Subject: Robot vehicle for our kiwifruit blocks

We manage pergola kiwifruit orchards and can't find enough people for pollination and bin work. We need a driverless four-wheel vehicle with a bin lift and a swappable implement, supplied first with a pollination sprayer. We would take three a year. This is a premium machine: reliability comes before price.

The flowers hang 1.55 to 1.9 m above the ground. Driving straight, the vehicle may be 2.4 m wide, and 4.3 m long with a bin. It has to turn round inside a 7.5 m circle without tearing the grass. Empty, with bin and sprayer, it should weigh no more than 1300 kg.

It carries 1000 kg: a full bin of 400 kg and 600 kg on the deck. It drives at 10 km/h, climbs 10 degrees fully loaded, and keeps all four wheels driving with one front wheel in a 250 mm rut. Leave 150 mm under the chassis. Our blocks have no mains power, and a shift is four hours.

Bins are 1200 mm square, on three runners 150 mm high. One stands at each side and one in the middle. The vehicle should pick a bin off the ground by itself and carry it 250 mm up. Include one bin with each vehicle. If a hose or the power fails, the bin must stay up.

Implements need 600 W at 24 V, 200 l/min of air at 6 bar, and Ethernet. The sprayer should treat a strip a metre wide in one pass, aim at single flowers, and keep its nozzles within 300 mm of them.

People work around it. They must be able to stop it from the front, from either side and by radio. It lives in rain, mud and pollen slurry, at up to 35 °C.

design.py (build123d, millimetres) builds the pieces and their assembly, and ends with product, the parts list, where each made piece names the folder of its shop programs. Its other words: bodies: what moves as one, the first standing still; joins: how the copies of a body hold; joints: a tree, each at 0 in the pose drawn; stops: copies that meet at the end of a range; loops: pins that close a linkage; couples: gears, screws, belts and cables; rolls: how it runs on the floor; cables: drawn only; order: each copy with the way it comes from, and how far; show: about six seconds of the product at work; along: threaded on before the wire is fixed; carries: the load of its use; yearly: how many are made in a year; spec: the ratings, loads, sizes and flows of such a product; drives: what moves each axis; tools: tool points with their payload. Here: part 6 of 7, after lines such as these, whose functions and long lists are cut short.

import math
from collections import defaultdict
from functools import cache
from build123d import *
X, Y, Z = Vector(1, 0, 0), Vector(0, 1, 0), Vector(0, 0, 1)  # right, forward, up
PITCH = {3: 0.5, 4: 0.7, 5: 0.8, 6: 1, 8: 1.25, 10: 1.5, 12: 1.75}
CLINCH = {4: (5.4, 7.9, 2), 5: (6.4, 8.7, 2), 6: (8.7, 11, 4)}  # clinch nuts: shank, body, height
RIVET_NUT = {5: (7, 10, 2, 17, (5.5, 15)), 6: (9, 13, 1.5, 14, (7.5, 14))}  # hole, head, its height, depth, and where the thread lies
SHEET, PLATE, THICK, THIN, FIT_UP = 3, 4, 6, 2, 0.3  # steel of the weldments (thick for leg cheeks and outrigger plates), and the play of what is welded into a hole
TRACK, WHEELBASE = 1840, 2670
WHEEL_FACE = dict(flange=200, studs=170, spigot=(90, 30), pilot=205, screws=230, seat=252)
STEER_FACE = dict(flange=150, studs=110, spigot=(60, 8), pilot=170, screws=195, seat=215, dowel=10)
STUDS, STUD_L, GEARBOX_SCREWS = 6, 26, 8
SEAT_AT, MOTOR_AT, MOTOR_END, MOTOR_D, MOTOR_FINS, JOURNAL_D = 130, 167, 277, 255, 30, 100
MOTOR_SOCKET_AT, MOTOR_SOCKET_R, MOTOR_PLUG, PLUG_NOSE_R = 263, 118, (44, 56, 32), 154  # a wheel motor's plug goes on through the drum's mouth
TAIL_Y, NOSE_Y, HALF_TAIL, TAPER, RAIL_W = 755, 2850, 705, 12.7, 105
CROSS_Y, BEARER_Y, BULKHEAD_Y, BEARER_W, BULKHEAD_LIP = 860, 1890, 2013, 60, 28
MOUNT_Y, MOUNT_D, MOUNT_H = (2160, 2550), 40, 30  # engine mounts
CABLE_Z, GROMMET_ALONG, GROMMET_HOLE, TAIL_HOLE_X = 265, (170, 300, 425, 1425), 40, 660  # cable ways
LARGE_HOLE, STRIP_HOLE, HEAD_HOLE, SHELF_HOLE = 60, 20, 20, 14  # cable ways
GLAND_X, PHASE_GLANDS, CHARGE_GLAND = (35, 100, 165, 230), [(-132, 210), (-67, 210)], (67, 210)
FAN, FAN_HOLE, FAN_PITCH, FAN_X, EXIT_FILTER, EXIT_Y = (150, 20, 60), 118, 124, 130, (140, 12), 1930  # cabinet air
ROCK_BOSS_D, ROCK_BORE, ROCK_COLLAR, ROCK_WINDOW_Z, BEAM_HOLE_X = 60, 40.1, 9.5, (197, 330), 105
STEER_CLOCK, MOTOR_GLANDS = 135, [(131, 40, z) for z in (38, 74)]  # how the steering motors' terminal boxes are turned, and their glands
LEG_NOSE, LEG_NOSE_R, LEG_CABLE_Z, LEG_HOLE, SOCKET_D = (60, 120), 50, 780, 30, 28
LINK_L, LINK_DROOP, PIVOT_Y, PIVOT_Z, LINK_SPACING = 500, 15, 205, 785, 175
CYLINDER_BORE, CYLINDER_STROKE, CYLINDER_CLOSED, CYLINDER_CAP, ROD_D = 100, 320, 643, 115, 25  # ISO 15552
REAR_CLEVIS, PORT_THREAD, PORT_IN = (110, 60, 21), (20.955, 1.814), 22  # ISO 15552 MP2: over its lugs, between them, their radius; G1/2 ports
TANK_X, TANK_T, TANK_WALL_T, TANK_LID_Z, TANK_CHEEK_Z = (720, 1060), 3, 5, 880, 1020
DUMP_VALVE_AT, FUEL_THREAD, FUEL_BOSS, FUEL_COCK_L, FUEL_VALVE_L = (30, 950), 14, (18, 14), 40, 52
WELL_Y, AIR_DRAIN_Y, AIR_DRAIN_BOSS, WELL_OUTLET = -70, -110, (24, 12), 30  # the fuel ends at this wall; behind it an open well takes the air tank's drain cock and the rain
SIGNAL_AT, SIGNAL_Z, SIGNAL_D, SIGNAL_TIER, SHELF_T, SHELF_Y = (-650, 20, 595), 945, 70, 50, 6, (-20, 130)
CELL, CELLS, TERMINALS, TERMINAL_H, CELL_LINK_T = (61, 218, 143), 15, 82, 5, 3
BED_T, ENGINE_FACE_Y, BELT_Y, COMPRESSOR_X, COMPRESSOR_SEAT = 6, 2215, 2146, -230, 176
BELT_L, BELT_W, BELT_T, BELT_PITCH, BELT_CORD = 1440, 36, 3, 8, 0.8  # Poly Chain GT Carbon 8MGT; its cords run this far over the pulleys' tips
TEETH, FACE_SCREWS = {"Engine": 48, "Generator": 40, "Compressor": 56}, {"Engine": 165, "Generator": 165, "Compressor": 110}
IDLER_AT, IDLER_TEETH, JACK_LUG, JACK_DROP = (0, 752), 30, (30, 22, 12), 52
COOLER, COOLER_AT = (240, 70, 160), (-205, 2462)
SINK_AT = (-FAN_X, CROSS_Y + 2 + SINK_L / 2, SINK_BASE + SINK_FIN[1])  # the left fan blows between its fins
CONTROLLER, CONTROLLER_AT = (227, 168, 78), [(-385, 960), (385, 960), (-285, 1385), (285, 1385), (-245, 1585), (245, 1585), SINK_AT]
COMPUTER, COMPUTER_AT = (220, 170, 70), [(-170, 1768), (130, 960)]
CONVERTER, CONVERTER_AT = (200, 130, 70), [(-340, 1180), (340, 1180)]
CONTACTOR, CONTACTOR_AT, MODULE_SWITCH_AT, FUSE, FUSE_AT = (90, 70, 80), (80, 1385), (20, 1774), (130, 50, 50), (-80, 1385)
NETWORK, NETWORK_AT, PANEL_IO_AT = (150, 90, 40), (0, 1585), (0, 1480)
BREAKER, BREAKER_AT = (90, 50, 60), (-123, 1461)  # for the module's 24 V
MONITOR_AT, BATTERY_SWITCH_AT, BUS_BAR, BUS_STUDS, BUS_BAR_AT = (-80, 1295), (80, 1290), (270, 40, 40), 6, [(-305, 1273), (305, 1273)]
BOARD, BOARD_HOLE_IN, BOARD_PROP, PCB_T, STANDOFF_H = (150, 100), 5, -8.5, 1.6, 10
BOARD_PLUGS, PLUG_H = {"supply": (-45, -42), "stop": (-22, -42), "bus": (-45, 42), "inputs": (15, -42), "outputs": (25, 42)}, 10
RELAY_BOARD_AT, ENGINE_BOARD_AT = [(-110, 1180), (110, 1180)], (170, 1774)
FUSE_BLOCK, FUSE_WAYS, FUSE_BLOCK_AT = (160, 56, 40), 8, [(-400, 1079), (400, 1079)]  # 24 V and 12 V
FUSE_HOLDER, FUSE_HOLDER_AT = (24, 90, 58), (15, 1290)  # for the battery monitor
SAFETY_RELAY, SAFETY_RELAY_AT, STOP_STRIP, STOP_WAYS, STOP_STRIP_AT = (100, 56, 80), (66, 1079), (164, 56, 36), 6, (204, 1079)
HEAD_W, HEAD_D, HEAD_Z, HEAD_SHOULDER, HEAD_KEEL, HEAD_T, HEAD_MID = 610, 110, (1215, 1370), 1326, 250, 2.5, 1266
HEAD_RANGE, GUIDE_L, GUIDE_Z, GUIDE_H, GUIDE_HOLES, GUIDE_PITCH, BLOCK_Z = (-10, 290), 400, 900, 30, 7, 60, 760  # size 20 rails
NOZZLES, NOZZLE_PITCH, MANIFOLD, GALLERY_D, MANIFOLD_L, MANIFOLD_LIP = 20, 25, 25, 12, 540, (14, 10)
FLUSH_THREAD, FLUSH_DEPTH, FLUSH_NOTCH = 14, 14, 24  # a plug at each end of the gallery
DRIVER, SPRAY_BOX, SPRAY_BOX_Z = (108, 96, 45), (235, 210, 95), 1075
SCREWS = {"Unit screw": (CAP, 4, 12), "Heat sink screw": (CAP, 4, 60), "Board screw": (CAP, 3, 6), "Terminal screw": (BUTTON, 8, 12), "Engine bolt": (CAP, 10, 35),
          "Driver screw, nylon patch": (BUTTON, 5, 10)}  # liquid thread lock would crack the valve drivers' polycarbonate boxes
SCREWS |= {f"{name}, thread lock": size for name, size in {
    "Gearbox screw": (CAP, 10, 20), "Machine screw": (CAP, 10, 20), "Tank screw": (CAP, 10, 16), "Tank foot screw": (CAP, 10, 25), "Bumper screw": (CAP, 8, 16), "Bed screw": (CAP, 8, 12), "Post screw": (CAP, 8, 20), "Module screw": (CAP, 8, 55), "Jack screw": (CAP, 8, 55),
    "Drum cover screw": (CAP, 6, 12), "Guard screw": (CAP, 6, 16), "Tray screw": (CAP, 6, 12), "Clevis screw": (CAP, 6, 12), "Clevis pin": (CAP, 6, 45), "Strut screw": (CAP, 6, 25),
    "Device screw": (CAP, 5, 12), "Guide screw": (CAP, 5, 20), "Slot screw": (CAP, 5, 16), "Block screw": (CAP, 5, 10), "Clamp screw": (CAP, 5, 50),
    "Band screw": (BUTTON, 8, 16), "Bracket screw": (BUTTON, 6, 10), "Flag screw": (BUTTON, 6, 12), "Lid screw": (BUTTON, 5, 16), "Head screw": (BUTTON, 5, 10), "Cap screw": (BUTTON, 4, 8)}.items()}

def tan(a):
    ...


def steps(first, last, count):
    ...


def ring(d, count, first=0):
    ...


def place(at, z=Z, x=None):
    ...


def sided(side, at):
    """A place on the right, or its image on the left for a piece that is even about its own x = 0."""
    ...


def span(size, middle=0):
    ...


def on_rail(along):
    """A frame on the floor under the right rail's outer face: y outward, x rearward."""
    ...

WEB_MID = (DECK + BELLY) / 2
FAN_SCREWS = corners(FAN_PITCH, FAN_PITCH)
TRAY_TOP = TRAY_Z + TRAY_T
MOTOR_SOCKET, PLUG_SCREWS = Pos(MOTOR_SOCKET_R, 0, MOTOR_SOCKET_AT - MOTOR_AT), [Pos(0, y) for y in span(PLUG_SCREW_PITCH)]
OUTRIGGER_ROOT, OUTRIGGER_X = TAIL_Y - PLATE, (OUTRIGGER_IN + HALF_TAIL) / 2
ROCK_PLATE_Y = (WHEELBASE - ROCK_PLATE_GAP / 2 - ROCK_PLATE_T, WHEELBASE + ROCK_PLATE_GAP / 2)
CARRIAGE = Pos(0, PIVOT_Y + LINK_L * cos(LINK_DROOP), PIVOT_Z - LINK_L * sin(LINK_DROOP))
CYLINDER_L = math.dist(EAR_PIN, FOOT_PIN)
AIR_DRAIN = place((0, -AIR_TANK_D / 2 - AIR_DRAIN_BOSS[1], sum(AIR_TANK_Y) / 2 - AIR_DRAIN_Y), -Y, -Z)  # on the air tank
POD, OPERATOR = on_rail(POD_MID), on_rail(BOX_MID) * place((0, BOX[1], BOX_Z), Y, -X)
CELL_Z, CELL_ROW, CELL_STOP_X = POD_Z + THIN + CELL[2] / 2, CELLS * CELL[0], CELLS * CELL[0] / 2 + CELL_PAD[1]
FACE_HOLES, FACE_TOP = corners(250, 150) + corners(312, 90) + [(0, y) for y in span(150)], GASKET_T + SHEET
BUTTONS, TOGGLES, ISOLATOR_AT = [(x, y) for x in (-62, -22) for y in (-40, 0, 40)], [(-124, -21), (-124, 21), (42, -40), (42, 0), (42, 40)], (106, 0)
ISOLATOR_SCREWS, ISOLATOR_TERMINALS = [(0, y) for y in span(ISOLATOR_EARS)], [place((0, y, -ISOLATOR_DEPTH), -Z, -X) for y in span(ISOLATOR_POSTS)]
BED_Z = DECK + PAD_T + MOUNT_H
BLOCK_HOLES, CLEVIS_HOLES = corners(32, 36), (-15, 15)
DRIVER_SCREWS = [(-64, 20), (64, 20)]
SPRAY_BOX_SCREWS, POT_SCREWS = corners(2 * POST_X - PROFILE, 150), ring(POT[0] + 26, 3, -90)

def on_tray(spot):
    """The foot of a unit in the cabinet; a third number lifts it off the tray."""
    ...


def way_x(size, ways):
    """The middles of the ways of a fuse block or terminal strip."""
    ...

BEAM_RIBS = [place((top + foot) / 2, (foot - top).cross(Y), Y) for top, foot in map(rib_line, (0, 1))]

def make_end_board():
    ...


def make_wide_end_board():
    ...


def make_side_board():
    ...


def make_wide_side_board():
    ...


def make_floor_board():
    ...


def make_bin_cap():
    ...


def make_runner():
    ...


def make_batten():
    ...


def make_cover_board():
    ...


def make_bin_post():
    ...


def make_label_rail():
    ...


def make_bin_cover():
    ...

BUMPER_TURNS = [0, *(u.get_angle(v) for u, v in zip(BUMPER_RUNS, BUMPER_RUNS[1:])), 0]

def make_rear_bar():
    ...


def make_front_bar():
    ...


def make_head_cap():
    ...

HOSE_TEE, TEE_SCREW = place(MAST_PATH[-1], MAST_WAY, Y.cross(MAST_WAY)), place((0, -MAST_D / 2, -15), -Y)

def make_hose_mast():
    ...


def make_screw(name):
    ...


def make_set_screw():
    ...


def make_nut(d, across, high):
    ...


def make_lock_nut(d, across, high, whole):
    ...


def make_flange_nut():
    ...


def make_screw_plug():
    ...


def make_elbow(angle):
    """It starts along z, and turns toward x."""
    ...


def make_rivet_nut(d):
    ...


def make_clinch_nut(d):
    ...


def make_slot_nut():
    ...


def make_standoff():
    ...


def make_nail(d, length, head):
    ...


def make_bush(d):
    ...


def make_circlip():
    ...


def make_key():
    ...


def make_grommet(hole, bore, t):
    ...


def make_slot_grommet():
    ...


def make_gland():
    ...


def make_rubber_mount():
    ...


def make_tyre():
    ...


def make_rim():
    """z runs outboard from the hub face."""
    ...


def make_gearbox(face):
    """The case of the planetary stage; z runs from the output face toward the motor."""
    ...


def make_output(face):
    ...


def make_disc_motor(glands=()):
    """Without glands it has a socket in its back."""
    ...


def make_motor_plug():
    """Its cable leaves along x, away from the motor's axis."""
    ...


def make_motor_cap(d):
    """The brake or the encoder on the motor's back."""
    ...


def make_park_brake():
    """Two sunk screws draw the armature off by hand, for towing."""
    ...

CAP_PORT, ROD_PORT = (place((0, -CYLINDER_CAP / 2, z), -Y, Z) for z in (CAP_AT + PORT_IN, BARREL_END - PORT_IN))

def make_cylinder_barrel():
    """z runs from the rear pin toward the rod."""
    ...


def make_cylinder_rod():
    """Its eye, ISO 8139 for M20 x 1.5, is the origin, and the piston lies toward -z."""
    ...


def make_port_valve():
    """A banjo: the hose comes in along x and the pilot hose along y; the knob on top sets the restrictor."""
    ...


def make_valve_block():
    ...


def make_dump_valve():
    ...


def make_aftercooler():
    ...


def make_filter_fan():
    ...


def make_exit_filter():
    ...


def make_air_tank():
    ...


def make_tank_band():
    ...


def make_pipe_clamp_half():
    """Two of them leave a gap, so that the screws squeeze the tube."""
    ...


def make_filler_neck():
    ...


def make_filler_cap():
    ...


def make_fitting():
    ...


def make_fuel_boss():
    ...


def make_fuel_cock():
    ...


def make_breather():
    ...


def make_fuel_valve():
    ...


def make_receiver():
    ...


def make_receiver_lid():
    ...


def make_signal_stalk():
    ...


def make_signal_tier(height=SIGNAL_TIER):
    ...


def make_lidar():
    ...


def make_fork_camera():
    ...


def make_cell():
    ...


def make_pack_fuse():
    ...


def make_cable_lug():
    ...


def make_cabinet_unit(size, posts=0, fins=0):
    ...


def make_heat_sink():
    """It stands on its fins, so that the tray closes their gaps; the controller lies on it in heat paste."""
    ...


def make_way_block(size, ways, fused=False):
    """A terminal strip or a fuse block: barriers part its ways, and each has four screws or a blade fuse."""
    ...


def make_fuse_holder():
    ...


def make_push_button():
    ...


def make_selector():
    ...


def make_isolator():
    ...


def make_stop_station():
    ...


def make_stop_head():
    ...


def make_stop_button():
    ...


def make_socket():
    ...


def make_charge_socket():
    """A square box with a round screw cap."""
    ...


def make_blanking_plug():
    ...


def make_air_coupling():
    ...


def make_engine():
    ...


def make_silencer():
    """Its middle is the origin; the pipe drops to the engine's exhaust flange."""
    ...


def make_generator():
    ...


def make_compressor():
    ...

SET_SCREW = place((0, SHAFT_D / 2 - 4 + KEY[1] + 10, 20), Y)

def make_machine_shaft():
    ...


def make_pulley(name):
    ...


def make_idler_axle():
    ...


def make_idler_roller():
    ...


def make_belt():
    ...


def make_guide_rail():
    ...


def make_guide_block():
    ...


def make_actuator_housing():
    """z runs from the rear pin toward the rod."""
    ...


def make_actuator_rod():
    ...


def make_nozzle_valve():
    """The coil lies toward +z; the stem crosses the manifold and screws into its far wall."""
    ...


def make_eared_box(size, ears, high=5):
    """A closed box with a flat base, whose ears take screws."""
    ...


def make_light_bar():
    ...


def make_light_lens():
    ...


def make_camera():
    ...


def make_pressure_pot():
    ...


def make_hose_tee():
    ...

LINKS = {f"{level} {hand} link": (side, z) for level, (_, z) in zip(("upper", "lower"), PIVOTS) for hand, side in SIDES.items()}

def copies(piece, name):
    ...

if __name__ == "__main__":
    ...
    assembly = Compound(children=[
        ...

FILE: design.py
        *copies(make_head_cap(), "Head cap"),  # Head cap
        *copies(make_hose_mast(), "Hose mast"),  # Hose mast
        *copies(make_rear_bar(), "Rear bar"),  # Rear bar
        *copies(make_front_bar(), "Front bar"),  # Front bar
        *copies(make_bin_post(), "Bin post"),  # Bin post
        *copies(make_side_board(), "Side board"),  # Side board
        *copies(make_wide_side_board(), "Wide side board"),  # Wide side board
        *copies(make_end_board(), "End board"),  # End board
        *copies(make_wide_end_board(), "Green end board"),  # Green end board
        *copies(make_floor_board(), "Floor board"),  # Floor board
        *copies(make_runner(), "Runner"),  # Runner
        *copies(make_bin_cap(), "Bin cap"),  # Bin cap
        *copies(make_label_rail(), "Label rail"),  # Label rail
        *copies(make_batten(), "Batten"),  # Batten
        *copies(make_cover_board(), "Cover board"),  # Cover board
        *copies(make_bin_cover(), "Bin cover"),  # Bin cover
        *copies(make_gearbox(WHEEL_FACE), "Wheel gearbox"),  # Wheel gearbox
        *copies(make_output(WHEEL_FACE), "Wheel output"),  # Wheel output
        *copies(make_disc_motor(), "Wheel motor"),  # Wheel motor
        *copies(make_park_brake(), "Park brake"),  # Park brake
        *copies(make_motor_plug(), "Motor plug"),  # Motor plug
        *copies(make_gearbox(STEER_FACE), "Steering gearbox"),  # Steering gearbox
        *copies(make_output(STEER_FACE), "Steering output"),  # Steering output
        *copies(make_disc_motor(MOTOR_GLANDS), "Steering motor"),  # Steering motor
        *copies(make_motor_cap(76), "Steering encoder"),  # Steering encoder
        *copies(make_tyre(), "Tyre"),  # Tyre
        *copies(make_rim(), "Rim"),  # Rim
        *copies(make_cylinder_barrel(), "Lift cylinder barrel"),  # Lift cylinder barrel
        *copies(make_cylinder_rod(), "Lift cylinder rod"),  # Lift cylinder rod
        *copies(make_valve_block(), "Lift valve block"),  # Lift valve block
        *copies(make_port_valve(), "Port check valve"),  # Port check valve
        *copies(make_dump_valve(), "Air dump valve"),  # Air dump valve
        *copies(make_aftercooler(), "Aftercooler"),  # Aftercooler
        *copies(make_elbow(BUMPER_TURNS[2]), "Bumper elbow"),  # Bumper elbow
        *copies(make_elbow(BUMPER_TURNS[1]), "Bumper return bend"),  # Bumper return bend
        *copies(make_engine(), "Engine"),  # Engine
        *copies(make_silencer(), "Silencer"),  # Silencer
        *copies(make_generator(), "Generator"),  # Generator
        *copies(make_compressor(), "Compressor"),  # Compressor
        *copies(make_machine_shaft(), "Engine shaft"),  # Engine shaft
        *copies(make_machine_shaft(), "Generator shaft"),  # Generator shaft
        *copies(make_machine_shaft(), "Compressor shaft"),  # Compressor shaft
        *copies(make_pulley("Engine"), "Engine pulley"),  # Engine pulley
        *copies(make_pulley("Generator"), "Generator pulley"),  # Generator pulley
        *copies(make_pulley("Compressor"), "Compressor pulley"),  # Compressor pulley
        *copies(make_idler_axle(), "Idler axle"),  # Idler axle
        *copies(make_idler_roller(), "Idler roller"),  # Idler roller
        *copies(make_belt(), "Timing belt"),  # Timing belt
        *copies(make_rubber_mount(), "Rubber mount"),  # Rubber mount
        *copies(make_air_tank(), "Air tank"),  # Air tank
        *copies(make_tank_band(), "Tank band"),  # Tank band
        *copies(make_filler_neck(), "Filler neck"),  # Filler neck
        *copies(make_filler_cap(), "Filler cap"),  # Filler cap
        *copies(make_fitting(), "Hose fitting"),  # Hose fitting
        *copies(make_screw_plug(), "Flushing plug"),  # Flushing plug
        *copies(make_receiver(), "Radio stop receiver"),  # Radio stop receiver
        *copies(make_receiver_lid(), "Receiver lid"),  # Receiver lid
        *copies(make_signal_stalk(), "Signal tower stalk"),  # Signal tower stalk
        *copies(make_signal_tier(), "Green lamp"),  # Green lamp
        *copies(make_signal_tier(), "Amber lamp"),  # Amber lamp
        *copies(make_signal_tier(), "Red lamp"),  # Red lamp
        *copies(make_signal_tier(12), "Signal tower cap"),  # Signal tower cap
        *copies(make_lidar(), "Lidar"),  # Lidar
        *copies(make_fork_camera(), "Fork camera"),  # Fork camera
        *copies(make_cell(), "Cell"),  # Cell
        *copies(make_cable_lug(), "Cable lug"),  # Cable lug
        *copies(make_cabinet_unit(CONTROLLER, posts=5), "Motor controller"),  # Motor controller
        *copies(make_cabinet_unit(COMPUTER, fins=12), "Computer"),  # Computer
        *copies(make_cabinet_unit(CONVERTER, fins=9), "24 V converter"),  # 24 V converter
        *copies(make_cabinet_unit(CONVERTER, fins=9), "12 V converter"),  # 12 V converter
        *copies(make_cabinet_unit(CONTACTOR, posts=2), "Contactor"),  # Contactor
        *copies(make_cabinet_unit(CONTACTOR, posts=2), "Battery contactor"),  # Battery contactor
        *copies(make_cabinet_unit(FUSE, posts=3), "Main fuse"),  # Main fuse
        *copies(make_cabinet_unit(BREAKER, posts=2), "Module breaker"),  # Module breaker
        *copies(make_heat_sink(), "Heat sink"),  # Heat sink
        *copies(make_fuse_holder(), "Monitor fuse"),  # Monitor fuse
        *copies(make_way_block(FUSE_BLOCK, FUSE_WAYS, True), "24 V fuse block"),  # 24 V fuse block
        *copies(make_way_block(FUSE_BLOCK, FUSE_WAYS, True), "12 V fuse block"),  # 12 V fuse block
        *copies(make_cabinet_unit(SAFETY_RELAY), "Safety relay"),  # Safety relay
        *copies(make_way_block(STOP_STRIP, STOP_WAYS), "Stop terminal strip"),  # Stop terminal strip
        *copies(make_cabinet_unit(NETWORK), "Network switch"),  # Network switch
        *copies(make_cabinet_unit(NETWORK), "Battery monitor"),  # Battery monitor
        *copies(make_cabinet_unit(BUS_BAR, posts=BUS_STUDS), "Bus bar"),  # Bus bar
        *copies(make_filter_fan(), "Cabinet fan"),  # Cabinet fan
        *copies(make_exit_filter(), "Exit filter"),  # Exit filter
        *copies(make_push_button(), "Push button"),  # Push button
        *copies(make_selector(), "Selector switch"),  # Selector switch
        *copies(make_isolator(), "Battery isolator"),  # Battery isolator
        *copies(make_stop_button(), "Emergency stop button"),  # Emergency stop button
        *copies(make_stop_station(), "Emergency stop station"),  # Emergency stop station
        *copies(make_stop_head(), "Emergency stop head"),  # Emergency stop head
        *copies(make_socket(), "Module socket"),  # Module socket
        *copies(make_charge_socket(), "Charge socket"),  # Charge socket
        *copies(make_blanking_plug(), "Blanking plug"),  # Blanking plug
        *copies(make_air_coupling(), "Air coupling"),  # Air coupling
        *copies(make_gland(), "Cable gland"),  # Cable gland
        *copies(make_grommet(GROMMET_HOLE, 32, THIN), "Grommet"),  # Grommet
        *copies(make_grommet(LARGE_HOLE, 54, PLATE), "Tail grommet"),  # Tail grommet
        *copies(make_grommet(STRIP_HOLE, 14, SHEET), "Strip grommet"),  # Strip grommet
        *copies(make_guide_rail(), "Guide rail"),  # Guide rail
        *copies(make_guide_block(), "Guide block"),  # Guide block
        *copies(make_actuator_housing(), "Head actuator housing"),  # Head actuator housing
        *copies(make_actuator_rod(), "Head actuator rod"),  # Head actuator rod
        *copies(make_nozzle_valve(), "Nozzle valve"),  # Nozzle valve
        *copies(make_eared_box(DRIVER, DRIVER_SCREWS, 4), "Valve driver"),  # Valve driver
        *copies(make_eared_box(SPRAY_BOX, SPRAY_BOX_SCREWS), "Spray controller"),  # Spray controller
        *copies(make_light_bar(), "Light bar"),  # Light bar
        *copies(make_light_lens(), "Light bar lens"),  # Light bar lens
        *copies(make_camera(), "Stereo camera"),  # Stereo camera
        *copies(make_pressure_pot(), "Pollen pressure pot"),  # Pollen pressure pot
        *copies(make_hose_tee(), "Hose tee"),  # Hose tee
        *copies(make_bush(20), "Bush 20"),  # Bush 20
        *copies(make_bush(40), "Bush 40"),  # Bush 40
        *copies(make_circlip(), "Circlip"),  # Circlip
        *copies(make_key(), "Key"),  # Key
        *copies(make_set_screw(), "Pulley set screw"),  # Pulley set screw
        *copies(make_flange_nut(), "Stud nut"),  # Stud nut
        *copies(make_lock_nut(10, 16, 8.4, 11.4), "Engine nut"),  # Engine nut
        *copies(make_nut(22, 27, 6), "Panel nut M22"),  # Panel nut M22
        *copies(make_nut(32, 41, 7), "Panel nut M32"),  # Panel nut M32
        *copies(make_clinch_nut(4), "Clinch nut M4"),  # Clinch nut M4
        *copies(make_clinch_nut(5), "Clinch nut M5"),  # Clinch nut M5
        *copies(make_clinch_nut(6), "Clinch nut M6"),  # Clinch nut M6
        *copies(make_pipe_clamp_half(), "Pipe clamp half"),  # Pipe clamp half
        *copies(make_slot_nut(), "Slot nut"),  # Slot nut
        *copies(make_standoff(), "Standoff"),  # Standoff
        *copies(make_nail(2.8, 65, 6.5), "Nail"),  # Nail
        *copies(make_nail(1.6, 20, 3.8), "Tack"),  # Tack
        *copies(make_slot_grommet(), "Slot grommet"),  # Slot grommet
        *copies(make_grommet(SHELF_HOLE, 8, SHELF_T), "Shelf grommet"),  # Shelf grommet
        *copies(make_grommet(SHELF_HOLE, 8, TANK_WALL_T), "Tank grommet"),  # Tank grommet
        *copies(make_grommet(LARGE_HOLE, 54, SHEET), "Large grommet"),  # Large grommet
        *copies(make_grommet(LEG_HOLE, 22, PLATE), "Leg grommet"),  # Leg grommet
        *copies(make_grommet(HEAD_HOLE, 14, HEAD_T), "Head grommet"),  # Head grommet
        *copies(make_pack_fuse(), "Pack fuse"),  # Pack fuse
        *copies(make_cabinet_unit(NETWORK), "Panel input module"),  # Panel input module
        *copies(make_fuel_boss(), "Fuel boss"),  # Fuel boss
        *copies(make_fuel_cock(), "Fuel cock"),  # Fuel cock
        *copies(make_fuel_cock(), "Drain cock"),  # Drain cock
        *copies(make_breather(), "Tank breather"),  # Tank breather
        *copies(make_fuel_valve(), "Fuel shut-off valve"),  # Fuel shut-off valve
        *copies(make_rivet_nut(5), "Lid rivet nut"),  # Lid rivet nut
        *copies(make_rivet_nut(6), "Bar rivet nut"),  # Bar rivet nut
        *copies(make_screw("Unit screw"), "Unit screw"),  # Unit screw
        *copies(make_screw("Heat sink screw"), "Heat sink screw"),  # Heat sink screw
        *copies(make_screw("Board screw"), "Board screw"),  # Board screw
        *copies(make_screw("Terminal screw"), "Terminal screw"),  # Terminal screw
        *copies(make_screw("Engine bolt"), "Engine bolt"),  # Engine bolt
        *copies(make_screw("Driver screw, nylon patch"), "Driver screw, nylon patch"),  # Driver screw, nylon patch
        *copies(make_screw("Gearbox screw, thread lock"), "Gearbox screw, thread lock"),  # Gearbox screw, thread lock
        *copies(make_screw("Machine screw, thread lock"), "Machine screw, thread lock"),  # Machine screw, thread lock
        *copies(make_screw("Tank screw, thread lock"), "Tank screw, thread lock"),  # Tank screw, thread lock
        *copies(make_screw("Tank foot screw, thread lock"), "Tank foot screw, thread lock"),  # Tank foot screw, thread lock
        *copies(make_screw("Bumper screw, thread lock"), "Bumper screw, thread lock"),  # Bumper screw, thread lock
        *copies(make_screw("Bed screw, thread lock"), "Bed screw, thread lock"),  # Bed screw, thread lock
        *copies(make_screw("Post screw, thread lock"), "Post screw, thread lock"),  # Post screw, thread lock
        *copies(make_screw("Module screw, thread lock"), "Module screw, thread lock"),  # Module screw, thread lock
        *copies(make_screw("Jack screw, thread lock"), "Jack screw, thread lock"),  # Jack screw, thread lock
        *copies(make_screw("Drum cover screw, thread lock"), "Drum cover screw, thread lock"),  # Drum cover screw, thread lock
        *copies(make_screw("Guard screw, thread lock"), "Guard screw, thread lock"),  # Guard screw, thread lock
        *copies(make_screw("Tray screw, thread lock"), "Tray screw, thread lock"),  # Tray screw, thread lock
        *copies(make_screw("Clevis screw, thread lock"), "Clevis screw, thread lock"),  # Clevis screw, thread lock
        *copies(make_screw("Clevis pin, thread lock"), "Clevis pin, thread lock"),  # Clevis pin, thread lock
        *copies(make_screw("Strut screw, thread lock"), "Strut screw, thread lock"),  # Strut screw, thread lock
        *copies(make_screw("Device screw, thread lock"), "Device screw, thread lock"),  # Device screw, thread lock
        *copies(make_screw("Guide screw, thread lock"), "Guide screw, thread lock"),  # Guide screw, thread lock
        *copies(make_screw("Slot screw, thread lock"), "Slot screw, thread lock"),  # Slot screw, thread lock
        *copies(make_screw("Block screw, thread lock"), "Block screw, thread lock"),  # Block screw, thread lock
        *copies(make_screw("Clamp screw, thread lock"), "Clamp screw, thread lock"),  # Clamp screw, thread lock
        *copies(make_screw("Band screw, thread lock"), "Band screw, thread lock"),  # Band screw, thread lock
        *copies(make_screw("Bracket screw, thread lock"), "Bracket screw, thread lock"),  # Bracket screw, thread lock
        *copies(make_screw("Flag screw, thread lock"), "Flag screw, thread lock"),  # Flag screw, thread lock
        *copies(make_screw("Lid screw, thread lock"), "Lid screw, thread lock"),  # Lid screw, thread lock
        *copies(make_screw("Head screw, thread lock"), "Head screw, thread lock"),  # Head screw, thread lock
        *copies(make_screw("Cap screw, thread lock"), "Cap screw, thread lock"),  # Cap screw, thread lock
    ])


# ---- Materials, finishes and bought units
STEEL, STRONG_STEEL, BODY_STEEL, STAINLESS = "mild steel S235", "structural steel S355", "steel DC01", "stainless steel 304"
ALLOY, BAR_ALLOY = "aluminium 5052-H32", "aluminium 6061-T6"
BLACK, GUNMETAL, PALE, SILVER = "#1c1e21 paint", "#3b4047 paint", "#c9cec6 paint", "#c4c8cc paint"
MADE = [
    (STEEL, BLACK, "Floor, Right rail, Left rail, Tail plate, Nose plate, Corner plate, Cross member, Bulkhead, Tray bearer, Lid bearer, Rock boss, Rail pad, Hood bracket, Lift lug, Signal shelf, Tank pad, Operator box, Operator box end, Fuel conduit, "
                   "Drive ring, Leg nose, Leg web, Leg back, Pod tray, Pod end, Pod rim, Cell stop, Cell clamp, Bumper, Bumper stay, Bumper leg, Bumper foot, Jack lug, Grille, Cheek tab, Stop post, Stop pad"),
    (STRONG_STEEL, BLACK, "Rail web, Rear rock plate, Front rock plate, Rock stop, Inner outrigger plate, Outer outrigger plate, Upper outrigger strip, Lower outrigger strip, Horn strip, Tank arm, Motor drum, Left rear drum, Right rear drum, "
                          "Leg top, Leg cheek, Opposite leg cheek, Leg belly, Steering dog, Motor guard, Engine bed, Engine plate, Engine gusset"),
    (STRONG_STEEL, GUNMETAL, "Beam plate, Beam belly, Beam back, Inner beam rib, Outer beam rib, Beam doubler, Rock tube, Beam skirt, Steering ring, Steering stop, Rub bar"),
    (BODY_STEEL, GUNMETAL, "Hood spine, Left hood flank, Right hood flank, Left hood cheek, Right hood cheek"),
    (STRONG_STEEL, SILVER, "Tower, Tower strap, Heel plate, Fork, Fork cheek, Middle tube, Outer tube, Tube tie, Tube web, Stub, Link cheek, Link strip, Link rear boss, Link front boss"),
    (STAINLESS, "stainless steel", "Rock pin, Link pin, Foot pin, Ear pin, Ear spacer, Pin flag, Rock pin flag, Hose mast"),
    (ALLOY, BLACK, "Inner tank cheek, Outer tank cheek, Tank belly, Tank front, Tank top, Tank foot, Band pad, Receiver pad, Pod cover, Operator face, Cabinet lid, Front lid, Hatch, Connection panel"),
    (ALLOY, PALE, "Head front, Head back, Head belly, Head cap, Head slide, Camera tray"),
    (ALLOY, "aluminium", "Drum cover, Lidar bracket, Module base, Post tie, Strut"),
    (ALLOY, "#26282b anodised aluminium", "Gear tray"),
    (ALLOY, "#b4bec8 paint", "Mudguard"),
    (ALLOY, "#a9bfa6 paint", "Label rail"),
    (ALLOY, "#565a5e paint", "Bin cover"),
    (BAR_ALLOY, "anodised aluminium", "Rear bar, Front bar, Brace, Clevis, Bar sleeve, Lid post"),
    ("aluminium 6063-T6", "anodised aluminium", "Post, Spray manifold"),
    ("copper", "copper", "Cell link"),
    ("rubber EPDM", "black rubber", "Fork grip"),
    ("foam", "black rubber", "Lid gasket, Hatch gasket, Pod gasket, Operator gasket, Cell pad"),  # closed-cell EPDM
    ("PET", "white plastic", "Terminal guard"),
    ("FR4", "#1d3470 plastic", "Relay board, Engine board"),
    ("pine", "#6f6755 paint", "Bin post, Side board, Wide side board, End board, Floor board, Runner, Bin cap"),
    ("pine", "#2f7d52 paint", "Green end board"),
    ("pine", "pine", "Batten"),
    ("pine", "#3a2c28 paint", "Cover board"),
]


def threads(male, places, d, length, pitch=None):
    """Threads that run down the axes of places."""
    return [{"male": male, "d": d, "pitch": pitch or PITCH[d], "from": list(at.position), "to": list((at * Pos(0, 0, -length)).position)} for at in places]


def bought(name, material, finish, grams, *tapped, **more):
    return {"bought": name, "material": material, "finish": finish, "grams": grams, **({"threads": sum(tapped, [])} if tapped else {}), **more}


def gearmotor_parts(kind, name, face, cap, grams, *on_motor):
    return {f"{kind} gearbox": bought(name, "steel", "#9a9d9f paint", grams[0], threads(False, [place((x, y, SEAT_AT), -Z) for x, y in ring(face["screws"], GEARBOX_SCREWS, 22.5)], 10, 15)),
            f"{kind} output": bought(name, "steel", "zinc steel", grams[1], threads(True, [Pos(x, y) for x, y in ring(face["studs"], STUDS)], 12, STUD_L)),
            f"{kind} motor": bought(name, "aluminium", "#77797c paint", grams[2], *on_motor), cap: bought(name, "steel", "black paint", grams[3])}


def machine_parts(name, sold_as, finish, grams):
    return {name: bought(sold_as, "aluminium", finish, grams, threads(False, [Pos(x, y) for x, y in ring(FACE_SCREWS[name], 4, 45)], 10, 18)), f"{name} shaft": bought(sold_as, "steel", "ground steel", 900),
            f"{name} pulley": bought(f"timing pulley 8M, Poly Chain GT grooves, {TEETH[name]} teeth, {BELT_W} mm belt, bore 28 with keyway", "steel", "blackened steel", 57 * TEETH[name], threads(False, [SET_SCREW * Pos(0, 0, 2)], 8, 12))}


def rivet_thread(d):
    first, last = RIVET_NUT[d][-1]
    return threads(False, [Pos(0, 0, -first)], d, last - first)


def panel_part(name, finish, grams, d=22):
    return bought(name, "PA6", finish, grams, threads(True, [Pos()], d, 34 if d == 22 else 12, 1.5))


WHEEL = "wheel 15 x 10, six studs on 170, with pneumatic lug tyre 29 x 12.5-15, 650 kg"
RAM = "ISO 15552 air cylinder 100 x 320 with rear clevis MP2, rod eye and two reed switches, 4712 N at 6 bar"
ENGINE = "petrol engine, an air-cooled four-stroke V-twin motor, 690 cc, 16.5 kW at 3600 rpm, with fuel pump, speed sensor and silencer"
TOWER = "LED signal tower 70 mm on a stalk, red, amber and green, 24 V 3 W"
RADIO, IDLER_UNIT = "radio stop and remote control receiver with hand-held transmitter, two channels, CAN, 24 V 5 W, IP65", f"toothed idler pulley 8M, Poly Chain GT grooves, {IDLER_TEETH} teeth, {BELT_W} mm belt, on sealed ball bearings, M12 stud"
STATION_UNIT = "emergency stop station with latching mushroom, sealed contacts 2 NC, 24 V, IP66"
GUIDE = "profile rail and carriage 20, standard, 400 long, 17.8 kN"
ACTUATOR, LIGHT = "electric linear actuator 24 V 50 W, 750 N, 25 mm/s, stroke 300, self-locking, with Hall encoder and end switches", "LED floodlight unit, 540 mm long, 24 V 60 W, IP67"
BOUGHT = {
    **gearmotor_parts("Wheel", "brushless wheel gear motor 96 V 6.4 kW, 40:1 planetary gearbox, with encoder, 24 V spring brake with hand release screws, and keyed hybrid socket", WHEEL_FACE, "Park brake", (11000, 5000, 12000, 2500),
                      threads(False, [MOTOR_SOCKET * at for at in PLUG_SCREWS], 5, 10)),
    "Motor plug": bought("keyed right-angle hybrid plug, 3 x 125 A and 10 signal contacts, 250 V, with gland for 20 mm cable, IP67", "aluminium", "black paint", 220),
    **gearmotor_parts("Steering", "brushless steering gear motor 96 V 2.2 kW, 64:1 planetary gearbox, with absolute encoder", STEER_FACE, "Steering encoder", (9500, 4000, 9500, 300)),
    "Tyre": bought(WHEEL, "rubber", "black rubber", 19000), "Rim": bought(WHEEL, "steel", "#b9bcc0 paint", 10000),
    "Lift cylinder barrel": bought(RAM, "aluminium", "anodised aluminium", 6300, threads(False, [CAP_PORT], PORT_THREAD[0], 14, PORT_THREAD[1])), "Lift cylinder rod": bought(RAM, "steel", "chrome", 3000),
    "Lift valve block": bought("5/3 solenoid air valve block, exhaust centre, with 6 bar regulator, 24 V 5 W", "aluminium", "anodised aluminium", 700),
    "Port check valve": bought("pilot-operated check valve with flow restrictor, G1/2 banjo for 8 mm hose, pilot for 4 mm hose, 10 bar", "brass", "#e4e6e3 plastic", 150, threads(True, [Pos()], PORT_THREAD[0], 12, PORT_THREAD[1])),
    "Air dump valve": bought("air filter and water separator with 3/2 solenoid dump valve, exhausting when unpowered, 10 bar, 24 V 3 W", "aluminium", "anodised aluminium", 650),
    "Aftercooler": bought("compressed-air aftercooler 300 l/min, 16 bar, inlet to 230 C, with fan 12 V 10 W and automatic drain", "aluminium", "black paint", 2200),
    "Cabinet fan": bought("filter fan 120 mm with rain louvres, 24 V 10 W, 130 m3/h, IP55", "PA6", "black plastic", 650),
    "Exit filter": bought("exit filter 120 mm with louvres and M5 inserts, IP55", "PA6", "black plastic", 130, threads(False, [place((x, y, 0), -Z) for x, y in FAN_SCREWS], 5, EXIT_FILTER[1] - 2)),
    "Bumper elbow": bought("butt-weld elbow 90 degrees, 76.1 x 2.9, EN 10253 type 2D", "mild steel S235", BLACK, 520),
    "Bumper return bend": bought("butt-weld elbow cut to 124 degrees, 76.1 x 2.9, EN 10253 type 2D", "mild steel S235", BLACK, 720),
    **machine_parts("Engine", ENGINE, "#4a4c4f paint", 43000), "Silencer": bought(ENGINE, "stainless steel", "stainless steel", 3500),
    **machine_parts("Generator", "permanent-magnet generator 96 V 14 kW at 4300 rpm", "aluminium", 21000), **machine_parts("Compressor", "piston air compressor 300 l/min at 8 bar with check valve, pressure sensor and 12 V unloader valve", "#4a4c4f paint", 11000),
    "Idler axle": bought(IDLER_UNIT, "steel", "zinc steel", 365, threads(True, [Pos(0, 0, BED_T)], 12, 22)), "Idler roller": bought(IDLER_UNIT, "aluminium", "aluminium", 515),
    "Timing belt": bought(f"timing belt 8M, Poly Chain GT Carbon 8MGT-{BELT_L}-{BELT_W}, {BELT_W} wide, endless, {BELT_L} long, rated over 35 kW on 40 teeth at 23 m/s", "rubber PU", "black rubber", 245, flexible=True),
    "Rubber mount": bought("rubber buffer mount 40 x 30 M8, stud 23 mm and tapped hole", "rubber", "black rubber", 87, threads(True, [Pos()], 8, 23), threads(False, [Pos(0, 0, MOUNT_H)], 8, 8)),
    "Air tank": bought("certified air receiver 55 l, 11 bar, with relief valve and M14 x 1.5 drain boss", "steel", BLACK, 19000, threads(False, [AIR_DRAIN], FUEL_THREAD, AIR_DRAIN_BOSS[1], 1.5)),
    "Drain cock": bought("drain cock M14 x 1.5, 16 bar", "brass", "brass", 120, threads(True, [Pos()], FUEL_THREAD, 10, 1.5)), "Tank band": bought("tank band clamp 290 mm with foot", "steel", "#34373b paint", 900),
    "Filler neck": bought("weld-in recessed filler neck M60 x 2", "aluminium 5052", BLACK, 190, threads(True, [Pos(0, 0, 24)], 60, 18, 2)),
    "Filler cap": bought("unvented fuel cap M60 x 2 with FKM seal", "PA6", "#d5dde4 plastic", 60, threads(False, [Pos(0, 0, 16)], 60, 16, 2)),
    "Tank breather": bought("fuel tank breather M14 x 1.5 with roll-over valve, flame gauze, rain cap and FKM seals", "aluminium", "black paint", 55, threads(True, [Pos()], FUEL_THREAD, 10, 1.5)),
    "Hose fitting": bought("push-in fitting M6 for 6 mm hose, FKM seal", "stainless steel", "stainless steel", 8, threads(True, [Pos()], 6, 6)),
    "Flushing plug": bought("screw plug M14 x 1.5 with hexagon socket and captive FKM seal", "stainless steel", "stainless steel", 18, threads(True, [Pos()], FLUSH_THREAD, 10, 1.5)),
    "Fuel boss": bought("weld-on boss M14 x 1.5", "aluminium 5052", BLACK, 12, threads(False, [Pos(0, 0, FUEL_BOSS[1])], FUEL_THREAD, FUEL_BOSS[1], 1.5)),
    "Fuel cock": bought("fuel cock M14 x 1.5 with gauze strainer and FKM seals", "stainless steel", "stainless steel", 120, threads(True, [Pos()], FUEL_THREAD, 10, 1.5), threads(False, [Pos(0, 0, FUEL_COCK_L)], FUEL_THREAD, 12, 1.5)),
    "Fuel shut-off valve": bought("solenoid fuel shut-off valve, normally closed, with filter, FKM seals and tail for 5 mm hose, M14 x 1.5, 12 V 8 W, IP67", "stainless steel", "stainless steel", 260, threads(True, [Pos()], FUEL_THREAD, 10, 1.5)),
    "Radio stop receiver": bought(RADIO, "PA6", "#c63a22 plastic", 900), "Receiver lid": bought(RADIO, "PC", "#3d5f86 plastic", 100),
    "Signal tower stalk": bought(TOWER, "aluminium", "#b5b8bb paint", 350), "Signal tower cap": bought(TOWER, "PC", "black plastic", 20),
    **{f"{name} lamp": bought(TOWER, "PC", f"{colour} plastic", 70) for name, colour in (("Green", "#1f8a3a"), ("Amber", "#f5a21b"), ("Red", "#e02a1a"))},
    "Lidar": bought("lidar scanner, Power over Ethernet, 8 W, IP67", "aluminium", "black plastic", 600),
    "Fork camera": bought("wide-angle USB camera, 5 V 2 W, with sealed cable entry, IP69K", "aluminium", "black paint", 180),
    "Module breaker": bought("electronic circuit breaker 24 V DC, 30 A at up to 85 C, trips at 36 A, two studs", "PA6", "black plastic", 150),
    "Cell": bought("lithium iron phosphate battery cell 3.2 V 90 Ah with monitor tap and thermistor", "PP", "#e0c22a plastic", 3000, threads(False, [place((0, CELL[1] + TERMINAL_H, z), Y) for z in span(TERMINALS)], 8, 12)),
    "Pack fuse": bought("bolt-down battery fuse 300 A 150 V DC, 61 mm centres", "copper", "#d8d8d0 plastic", 70),
    "Cable lug": bought("crimp cable lug 50 mm2, M8", "copper", "tinned copper", 25),

    "Motor controller": bought("brushless motor controller 96 V 180 A, CAN", "aluminium", "#2a2c2e paint", 2700), "Computer": bought("fanless computer 12 V 60 W with CAN and Ethernet", "aluminium", "anodised aluminium", 2200),
    "24 V converter": bought("DC converter 96 V to 24 V 40 A", "aluminium", "anodised aluminium", 1900), "12 V converter": bought("DC converter 96 V to 12 V 40 A", "aluminium", "anodised aluminium", 1700),
    "Contactor": bought("sealed contactor 500 A 120 V, 24 V coil, with precharge resistor and mirror contact", "PA6", "black plastic", 500),
    "Battery contactor": bought("sealed contactor 500 A 120 V, 96 V coil with economiser, 2 W, with precharge relay and resistor", "PA6", "black plastic", 500),
    "Main fuse": bought("fuse block 150 V DC, with branches of 300 A, 200 A, 40 A and twice 20 A", "PA6", "#d8d8d0 plastic", 380),
    "Heat sink": bought("bonded-fin heat sink 227 x 182 x 48, 30 fins, 0.1 K/W at 75 m3/h, with four holes", "aluminium", "anodised aluminium", 1600),
    "Monitor fuse": bought("touch-proof fuse holder with cartridge fuse 10 x 38, 2 A 600 V DC, 20 kA", "PA6", "#d8d8d0 plastic", 70),
    "24 V fuse block": bought("blade fuse block 32 V DC 100 A with minus bar, a feed and seven ways: one spare, twice 10 A, 3 A and three times 2 A", "PA6", "black plastic", 220),
    "12 V fuse block": bought("blade fuse block 32 V DC 100 A with minus bar, a feed and seven ways: 10 A, twice 7.5 A, 3 A and three spare", "PA6", "black plastic", 220),
    "Safety relay": bought("two-channel safety relay, category 4, 24 V 3 W, with cross-fault detection, monitored manual reset, feedback loop and four force-guided contacts of 8 A, on keyed plugs", "PA6", "yellow plastic", 330),
    "Stop terminal strip": bought("barrier terminal strip, six groups of four terminals with links, 1.5 mm2, 24 V", "PA6", "grey plastic", 160),
    "Battery monitor": bought("battery management and protection unit for 30 cells, 96 V 6 W and 0.1 W asleep, with balancing, insulation monitor, CAN, a 96 V contactor output, a charger's pilot input and two safety contacts", "aluminium", "anodised aluminium", 550),
    "Bus bar": bought("insulated bus bar 400 A 150 V, six M8 studs", "PA6", "black plastic", 480),
    "Network switch": bought("Ethernet switch, 8 ports, 2 with PoE, 12 V 25 W", "steel", "#2d4a78 paint", 400),
    "Panel input module": bought("CAN module, 16 inputs and 16 lamp outputs, 24 V 6 W", "PA6", "grey plastic", 250),
    "Push button": panel_part("lit push button 22 mm, 24 V", "#d5d8d2 plastic", 35), "Selector switch": panel_part("selector switch 22 mm, 24 V", "#8e9296 plastic", 40),
    "Battery isolator": bought("flange-mounted battery isolator switch 300 A 120 V, two M8 terminals, with panel seal, IP67", "PA6", "#c0281e plastic", 550, threads(False, ISOLATOR_TERMINALS, 8, 12)),
    "Emergency stop station": bought(STATION_UNIT, "PA6", "yellow plastic", 190), "Emergency stop head": bought(STATION_UNIT, "PA6", "red plastic", 25),
    "Emergency stop button": panel_part("latching mushroom emergency stop switch, M22, sealed contacts 2 NC, 24 V", "red plastic", 56),
    "Module socket": panel_part("keyed circular socket M32, power and Ethernet, 60 A, IP67", "#8e9296 plastic", 140, 32), "Air coupling": panel_part("bulkhead air coupling M22", "brass", 110),
    "Charge socket": panel_part("keyed touch-proof charging socket M32 with screw cap, 120 V DC 40 A and a pilot contact, IP67", "#b9bcb8 plastic", 230, 32),
    "Blanking plug": panel_part("blanking plug M22 with square head and seal", "black plastic", 12),
    "Cable gland": panel_part("nylon bulkhead cable gland, M32 x 1.5 with a long thread, for 21 mm cable or a multi-hole seal", "grey plastic", 32, 32),
    **{name: bought(f"narrow-lipped EPDM grommet, hole {size}", "rubber", "black rubber", grams, flexible=True) for name, size, grams in (
        ("Grommet", "40, bore 32", 7), ("Tail grommet", "60, bore 54, panel 4", 9), ("Large grommet", "60, bore 54, panel 3", 8), ("Slot grommet", "56 x 30, oval, panel 7", 7),
        ("Leg grommet", "30, bore 22", 4), ("Head grommet", "20, bore 14", 2), ("Strip grommet", "20, bore 14, panel 3", 2), ("Shelf grommet", "14, bore 8, panel 6", 1),
        ("Tank grommet", "14, bore 8, panel 5", 1))},
    "Pipe clamp half": bought("half of a pipe clamp DIN 3015, group 4, for 30 mm tube", "PP", "black plastic", 16),
    "Guide rail": bought(GUIDE, "bearing steel", "ground steel", 885), "Guide block": bought(GUIDE, "bearing steel", "ground steel", 300, threads(False, [Pos(x, y, GUIDE_H) for y, x in BLOCK_HOLES], 5, 7)),
    "Head actuator housing": bought(ACTUATOR, "aluminium", "black paint", 1000), "Head actuator rod": bought(ACTUATOR, "stainless steel", "chrome", 500),
    "Nozzle valve": bought("solenoid spray nozzle valve M6 with FKM face and thread seals, 24 V 2 W", "stainless steel", "stainless steel", 40, threads(True, [Pos(0, 0, 7 - MANIFOLD)], 6, 8)),
    "Valve driver": bought("valve driver, 20 channels, CAN, 24 V, in an IP65 box", "PC", "#d9ddd6 plastic", 300), "Spray controller": bought("vision computer with two actuator drivers and fused outputs, 24 V 120 W, IP65", "aluminium", "black paint", 3200),
    "Light bar": bought(LIGHT, "aluminium", "black paint", 1500), "Light bar lens": bought(LIGHT, "PC", "#eef1f4 plastic", 100),
    "Stereo camera": bought("stereo camera, 170 mm baseline, 1920 x 1200, 12 V 8 W, IP65", "aluminium", "#55585c paint", 900),
    "Pollen pressure pot": bought("stirred pressure pot 7 l, 4 bar, with regulator", "stainless steel", "stainless steel", 4500), "Hose tee": bought("push-in hose tee on a plug for tube dia. 30 x 2", "POM", "white plastic", 70, threads(False, [TEE_SCREW * Pos(0, 0, -2.25)], 5, 17)),
    "Bush 20": bought("flanged composite bush 20 x 23 x 16.5, flange 30", "mild steel strip with sintered bronze and PTFE lining", "bronze", 16),
    "Bush 40": bought("flanged composite bush 40 x 44 x 26, flange 53", "mild steel strip with sintered bronze and PTFE lining", "bronze", 64),
    "Circlip": bought("shaft circlip DIN 471 40 x 1.75, groove 37.5 x 1.85", "spring steel", "blackened spring steel", 6, flexible=True),
    "Key": bought("parallel key DIN 6885 A 8 x 7 x 32", "steel", "bright steel", 13),
    **{f"Panel nut M{d}": bought(f"panel nut M{d} x 1.5", "PA6", "grey plastic", d / 6, threads(False, [Pos(0, 0, high)], d, high, 1.5)) for d, high in ((22, 6), (32, 7))},
    "Slot nut": bought("T-slot nut for profile, slot 8, M5, drop-in with ball, steel", "mild steel", "zinc steel", 14, threads(False, [Pos(0, 0, 1.2)], 5, 7.6)),
    "Standoff": bought("male-female hexagon standoff M3 x 10 + 6, 5.5 across flats, brass", "brass", "brass", 2.2, threads(True, [Pos(0, 0, -0.75)], 3, 5.25), threads(False, [Pos(0, 0, STANDOFF_H)], 3, 6)),
    "Nail": bought("nail 2.8 x 65, flat head 6.5, steel", "mild steel wire", "zinc steel", 3.2), "Tack": bought("nail 1.6 x 20, flat head 3.8, steel", "mild steel wire", "zinc steel", 0.33),
    "Lid rivet nut": bought("closed-end blind rivet nut M5, spacer head 10 x 2, sheet 0.5-3, steel", "zinc steel", "zinc steel", 3.5, rivet_thread(5)),
    "Bar rivet nut": bought("blind rivet nut M6, flat head, sheet 0.5-3, steel", "zinc steel", "zinc steel", 4.3, rivet_thread(6)),
    # Class 10 nuts at 100 N m clamp with 45 kN each; the steering flange needs 25 kN to stay shut under the wheel's peak force, and 18 kN for its 900 N m
    "Stud nut": bought("all-metal flange lock nut M12, class 10, to ISO 7044", "steel", "zinc steel", 22, threads(False, [Pos(0, 0, 13)], 12, 13)),
    "Engine nut": {"bought": "ISO7040 M10"}, **{f"Clinch nut M{d}": {"bought": f"CLINCH M{d}"} for d in CLINCH}, "Pulley set screw": {"bought": "ISO4026 M8x10"},
    **{name: {"bought": f"{standard} M{d}x{length}"} for name, (standard, d, length) in SCREWS.items()},
}


def hinge(name, on, moves, at, axis, limits=None, **more):
    return {"name": name, "type": "hinge", "on": on, "moves": moves, "at": list(at), "axis": list(axis), **({"range": list(limits)} if limits else {}), **more}


def slide_(name, on, moves, at, axis, limits):
    return {"name": name, "type": "slide", "on": on, "moves": moves, "at": list(at), "axis": list(axis), "range": list(limits)}


def link_tip(name):
    side, z = LINKS[name]
    return [side * OUTRIGGER_X, CARRIAGE.position.Y, CARRIAGE.position.Z + z - PIVOT_Z]


RAM_RANGE = [CYLINDER_CLOSED - CYLINDER_L, CYLINDER_CLOSED + CYLINDER_STROKE - CYLINDER_L]
# Supply rails
#   96 V, 300 A: 30 cells in series, 15 and a fuse in each pod > battery isolator > battery contactor > fuse block; 50 mm2 (12 mm) for plus and minus. It floats, with no pole on the chassis.
#     300 A branch > drive contactor > plus bar > six motor controllers, which share 250 A. 200 A branch > the generator's controller, which cranks the engine, then charges with up to 146 A.
#     40 A branch < the two charge sockets, in 6 mm2, each for a 96 V 15 A mains charger. Each load has its own lead to the minus bar, two lugs a stud at most.
#   96 V, 2 A, ahead of the battery contactor: 130 mm of double-insulated 6 mm2 > monitor fuse > battery monitor > the battery contactor's 96 V coil.
#     So the isolator alone switches the robot on: the monitor wakes, checks the cells, precharges and closes the contactor, and the converters start.
#   24 V, 40 A: converter on a 20 A branch fuse > 24 V fuse block; 710 W in all. From its feed, through the 30 A breaker, 6 mm2: module contactor and module. 10 A, 1.5 mm2, each: the relay boards, for brakes, contactor coils and air valves.
#     3 A, 0.75 mm2: panel module and signal tower. 2 A, 0.5 mm2, each: cabinet fans; safety relay and enable inputs; radio.
#   12 V, 40 A: converter on a 20 A branch fuse > 12 V fuse block. 7.5 A, 1.5 mm2, each: the computers. 3 A: network switch with the lidars.
#     10 A, 1.5 mm2: engine board, for ignition, fuel valve, choke, throttle, compressor valve and aftercooler fan.
# Loads and sensors
#   Wheel motors (70 A, 125 A peak) with encoder and brake: a controller each, one 20 mm hybrid cable each (3 x 16 mm2, 125 C, 100 A) with a keyed plug. Brakes, drive and module contactors: right relay board.
#   Steering motors (25 A, 50 A peak) with absolute encoder: a controller each, one 16 mm hybrid cable each. Generator (125 A a phase): three single cores of 50 mm2, a gland each.
#   Lift valves and dump valve: left relay board, whose inputs read the four reed switches. Operator's panel and signal tower: panel input module, which stays on after a stop.
#   Engine, fuel valve, compressor and aftercooler: engine board. Lidars and module: network switch. Fork camera: right computer, by USB. CAN joins computer, controllers, boards, panel module, battery monitor and radio.
#   Head actuators, valve drivers, cameras and lights: spray controller, which hangs on the module sockets.
# Stop circuit: three buttons (nose, tank cheek, left post), the radio stop and the battery monitor have two contacts and a four-core lead each. Each lead has its own group on the
#   terminal strip, whose links put them in series in two channels. The safety relay reads both: either one opening, or a short between or across them, drops all four of its contacts.
#   1: the enable inputs of all seven controllers; the bridges go off at once, so that nothing regenerates into the opening drive contactor.
#   2: the left relay board's outputs; the lift valves centre, the port check valves hold the bin, and the dump valve exhausts their supply and the module's air.
#   3: the right relay board's outputs; the brakes drop, and the drive and module contactors open. Contacts 1 and 3 each stop the wheels alone.
#   4: the engine board's outputs; the ignition goes off and the fuel valve shuts.
#   Releasing a button starts nothing: the relay closes only on the reset button of the operator's panel, in series with the mirror contacts of the drive and module contactors.
#   The battery monitor limits the charge over CAN. At a cell over 3.65 V, under 2.6 V or over 55 C, or at an earth fault, it opens both channels, and two seconds later the battery contactor.
# Flat battery: the monitor switches off at a tenth of the charge, or after an hour at rest, and then sleeps on 0.1 W; that keeps 860 Wh to crank the engine once the isolator is turned off and on.
#   A charger's pilot contact wakes it too: it closes the battery contactor even with the cells under 2.6 V, still guards them against overcharge, and holds the stop circuit open.
#   For towing, a strap goes round the bumper's stays, and each brake is drawn off by the two release screws behind its drum cover.
# Fuel: tank > cock > shut-off valve > hose in its own steel conduit > engine; the tank breathes through the roll-over valve in its roof.
# Air: compressor > braided PTFE hose > aftercooler > receiver > filter and dump valve > lift and module couplings. Each lift cylinder's load stands on a check valve that is screwed
#   into its cap port; only pressure in the lowering hose opens it, and its restrictor then sets the speed. So a hose that bursts or pulls out leaves the bin where it is.
# The cabinet's units lose 750 W while charging, and 950 W with the generator's whole output going to the wheels. Two filter fans pass 260 m3/h through it, from the tail to the floor's
# exit filters. The generator's controller gives its 280 W to a heat sink of 0.42 m2, which 75 m3/h or more of the fresh air passes: 10 W/K, so its base runs 30 K over the air outside.
# The other units lose theirs through the black tray, about 26 W/K with its radiation to lid and floor; their seats run up to 45 K over the air outside.
# Ties and P-clips hold the harness every 200 mm, and clips the hoses, except in the loops at the joints; they are left out
RED, ORANGE, DARK, GREY, BLUE, YELLOW = "red rubber", "orange rubber", "black rubber", "#8d9094 rubber", "#2a8fd0 plastic", "yellow rubber"


def cable(d, finish, *way, bend=0):
    """A cable past the corners in way, bent to its least radius or more; a body's name among them carries the corners that follow."""
    body, points = "frame", []
    for item in way:
        body = item if isinstance(item, str) else body
        points += [] if isinstance(item, str) else [(body, Vector(item.position if isinstance(item, Location) else item))]
    legs = [b - a for (_, a), (_, b) in zip(points, points[1:])]
    needs = [0, *(max(tan(u.get_angle(v) / 2), 0.05) for u, v in zip(legs, legs[1:])), 0]
    rooms = [0.98 * leg.length / (a + b or 1) for leg, a, b in zip(legs, needs, needs[1:])]
    through = [(*points[0], legs[0])]
    for k, (body, corner) in enumerate(points[1:-1], 1):
        back = needs[k] * min(rooms[k - 1], rooms[k], bend or 4 * d)
        through += [(body, corner - legs[k - 1].normalized() * back, legs[k - 1]), (body, corner + legs[k].normalized() * back, legs[k])]
    through.append((*points[-1], legs[-1]))
    return {"d": d, "finish": finish, "through": [[body, [round(v, 1) for v in at], [round(v, 3) for v in way.normalized()]] for body, at, way in through]}


def looped(first, arch, second):
    """One cable, which hangs free between two fixed runs; arch gives its shape at rest."""
    return first | {"through": [*first["through"], *arch, *second["through"]]}


def post(spot, size, k, count):
    return on_tray(spot) + Vector(steps(*span(size[0] - 66), count)[k], size[1] / 4, size[2])


def lid_of(spot, size, x=0, y=0):
    return on_tray(spot) + Vector(x, y, size[2] - 12)


def fin_of(spot, size, x=0, y=0):
    return lid_of(spot, size, x, y) + Z * 12


def plug(spot, name, x=0):
    return Vector(spot[0] + BOARD_PLUGS[name][0] + x, spot[1] + BOARD_PLUGS[name][1], TRAY_TOP + STANDOFF_H + PCB_T + PLUG_H)


def rise(terminal, z):
    return [terminal, Vector(terminal.X, terminal.Y, z)]


def hop(d, finish, a, b, z):
    """Over the cabinet's units at the height z, or higher if its bends need it."""
    z = max(z, a.Z + 3.1 * d, b.Z + 3.1 * d)
    return cable(d, finish, *rise(a, z), *rise(b, z)[::-1])


def in_rail(side, along, inward, z=CABLE_Z):
    return sided(side, on_rail(along) * Pos(0, -inward, z)).position


def via_grommet(side, k, along=0, z=0, inward=50):
    """From the cabinet into a rail."""
    return [in_rail(side, GROMMET_ALONG[k] + along, reach, CABLE_Z + z) for reach in (RAIL_W + 45, inward)]


def via_gland(side, k, z=0, x=0):
    return [(side * GLAND_X[k] + x, y, CABLE_Z + z) for y in (BULKHEAD_Y - 85, BULKHEAD_Y + 85)]


def via_tail(side, x, z):
    """From a rail into its outrigger."""
    return [(side * (TAIL_HOLE_X + x), y, WEB_MID + z) for y in (TAIL_Y + 25, TAIL_Y - 45)]


def to_tank(k, along, z, tail_at, y):
    """From the cabinet through the right rail and outrigger, and out of a window into the gap beside the tank."""
    return [*via_grommet(1, k, along, z, 62 - tail_at[0]), in_rail(1, 90, 62 - tail_at[0], CABLE_Z + tail_at[1]), *via_tail(1, *tail_at), (TAIL_HOLE_X + tail_at[0], y + 15, 372), (712, y, 372)]


def on_link(side, z, *points):
    return on_unit(Pos(side * OUTRIGGER_X, PIVOT_Y, z) * Rot(-LINK_DROOP, 0, 0), *points)


def via_beam(side, dx, dy, y, slot_x):
    """From the nose's floor up through the beam, and out at its end."""
    x = BEAM_HOLE_X + dx
    return [(side * x, ROCK_PLATE_Y[0] - 60, CABLE_Z + 10), (side * x, WHEELBASE + dy, CABLE_Z + 10), "beam",
            *[(side * u, WHEELBASE + v, z) for u, v, z in ((x, dy, 465 - dx), *[(rib.position.X, dy, rib.position.Z - dx) for rib in BEAM_RIBS], (slot_x, y, 885))]]


def pod_lead(side, end, z=0):
    """From the lug at a pod's rear (-1) or front (1) end into the rail."""
    x, frame = -side * end, sided(side, POD)
    level = CELL_Z + x * TERMINALS / 2
    return [frame * Pos(x * u, v, w) for u, v, w in ((CELL_ROW / 2 + 5, 231, level), (503, 231, level), (503, 80, CABLE_Z + z), (500, -50, CABLE_Z + z))]


def on_unit(frame, *points):
    return [frame * Pos(point) for point in points]


POWER, (LEFT_BOARD, RIGHT_BOARD) = CONTROLLER_AT, RELAY_BOARD_AT
GENERATOR_FUSE, FUSE_IN, FUSE_OUT = (post(FUSE_AT, FUSE, k, 3) for k in range(3))
(SWITCHED_IN, SWITCHED_OUT), (BATTERY_OUT, BATTERY_IN) = ([post(spot, CONTACTOR, k, 2) for k in (0, 1)] for spot in (CONTACTOR_AT, BATTERY_SWITCH_AT))
PLUS, MINUS, PHASES = ([post(spot, CONTROLLER, k, 5) for spot in POWER] for k in (0, 1, 3))
MINUS_BAR, PLUS_BAR = ([post(spot, BUS_BAR, k, BUS_STUDS) for k in range(BUS_STUDS)] for spot in BUS_BAR_AT)
BUS_STOPS = [fin_of(COMPUTER_AT[0], COMPUTER, 0, -20), plug(ENGINE_BOARD_AT, "bus"), *[lid_of(POWER[k], CONTROLLER, 0, -50) for k in (5, 3)], lid_of(PANEL_IO_AT, NETWORK, 30, 20),
             lid_of(MONITOR_AT, NETWORK, 0, -25), *[lid_of(POWER[k], CONTROLLER, 0, -50) for k in (4, 2, 0, 6, 1)], plug(LEFT_BOARD, "bus"), plug(RIGHT_BOARD, "bus")]
WAYS_24, WAYS_12 = ([lid_of(spot, FUSE_BLOCK, x, -16) for x in way_x(FUSE_BLOCK, FUSE_WAYS)] for spot in FUSE_BLOCK_AT)  # the first is the feed
RELAY_STOP, NOSE_STOP, MONITOR_STOP, POST_STOP, RADIO_STOP, TANK_STOP = (lid_of(STOP_STRIP_AT, STOP_STRIP, x) for x in way_x(STOP_STRIP, STOP_WAYS))
(RELAY_SUPPLY, RELAY_FEEDBACK, RELAY_RESET, RELAY_CHANNELS), RELAY_CONTACTS = ([lid_of(SAFETY_RELAY_AT, SAFETY_RELAY, x, y) for x in steps(-21, 21, 4)] for y in (-16, 16))
ENABLES = [RELAY_CONTACTS[0], *[lid_of(POWER[k], CONTROLLER, -40, -50) for k in (1, 3, 5, 4, 2, 0, 6)]]
HOLDER_OUT, HOLDER_IN = (lid_of(FUSE_HOLDER_AT, FUSE_HOLDER, 0, y) for y in span(42))
RESET_BUTTON, TOP_LAYER = BUTTONS[0], on_tray(SINK_AT).Z + CONTROLLER[2] + 37
ISOLATOR_LEADS = [on_unit(OPERATOR * Pos(*ISOLATOR_AT, FACE_TOP) * at, (36, 0, 6), (ISOLATOR_AT[0] - 6, 0, 6)) for at in ISOLATOR_TERMINALS]
PLUG_X = TRACK / 2 - MOTOR_SOCKET_AT - MOTOR_PLUG[2] / 2
BOX_BACK, COOLER_TOP = FACE_TOP - 34, BED_Z + BED_T + COOLER[2]
CABLES = [
    # Battery and the 96 V rail
    cable(12, ORANGE, *pod_lead(-1, 1, -7)[:-1], via_grommet(-1, 3, 0, -7)[0], via_grommet(1, 3, 0, -7)[0], *pod_lead(1, 1, -7)[-2::-1]),
    cable(12, RED, *pod_lead(1, -1)[:-1], in_rail(1, 425, 62), in_rail(1, 201, 62, 284), *ISOLATOR_LEADS[1][::-1]),
    cable(12, RED, *ISOLATOR_LEADS[0], in_rail(1, 201, 45, 253), *via_grommet(1, 1, 0, -8, 45)[::-1], (330, 1080, 320), *rise(BATTERY_IN, 320)[::-1]),
    cable(12, DARK, *pod_lead(-1, -1)[:-1], in_rail(-1, 425, 150), (-445, 1200, 300), *rise(MINUS_BAR[0], 300)[::-1]),
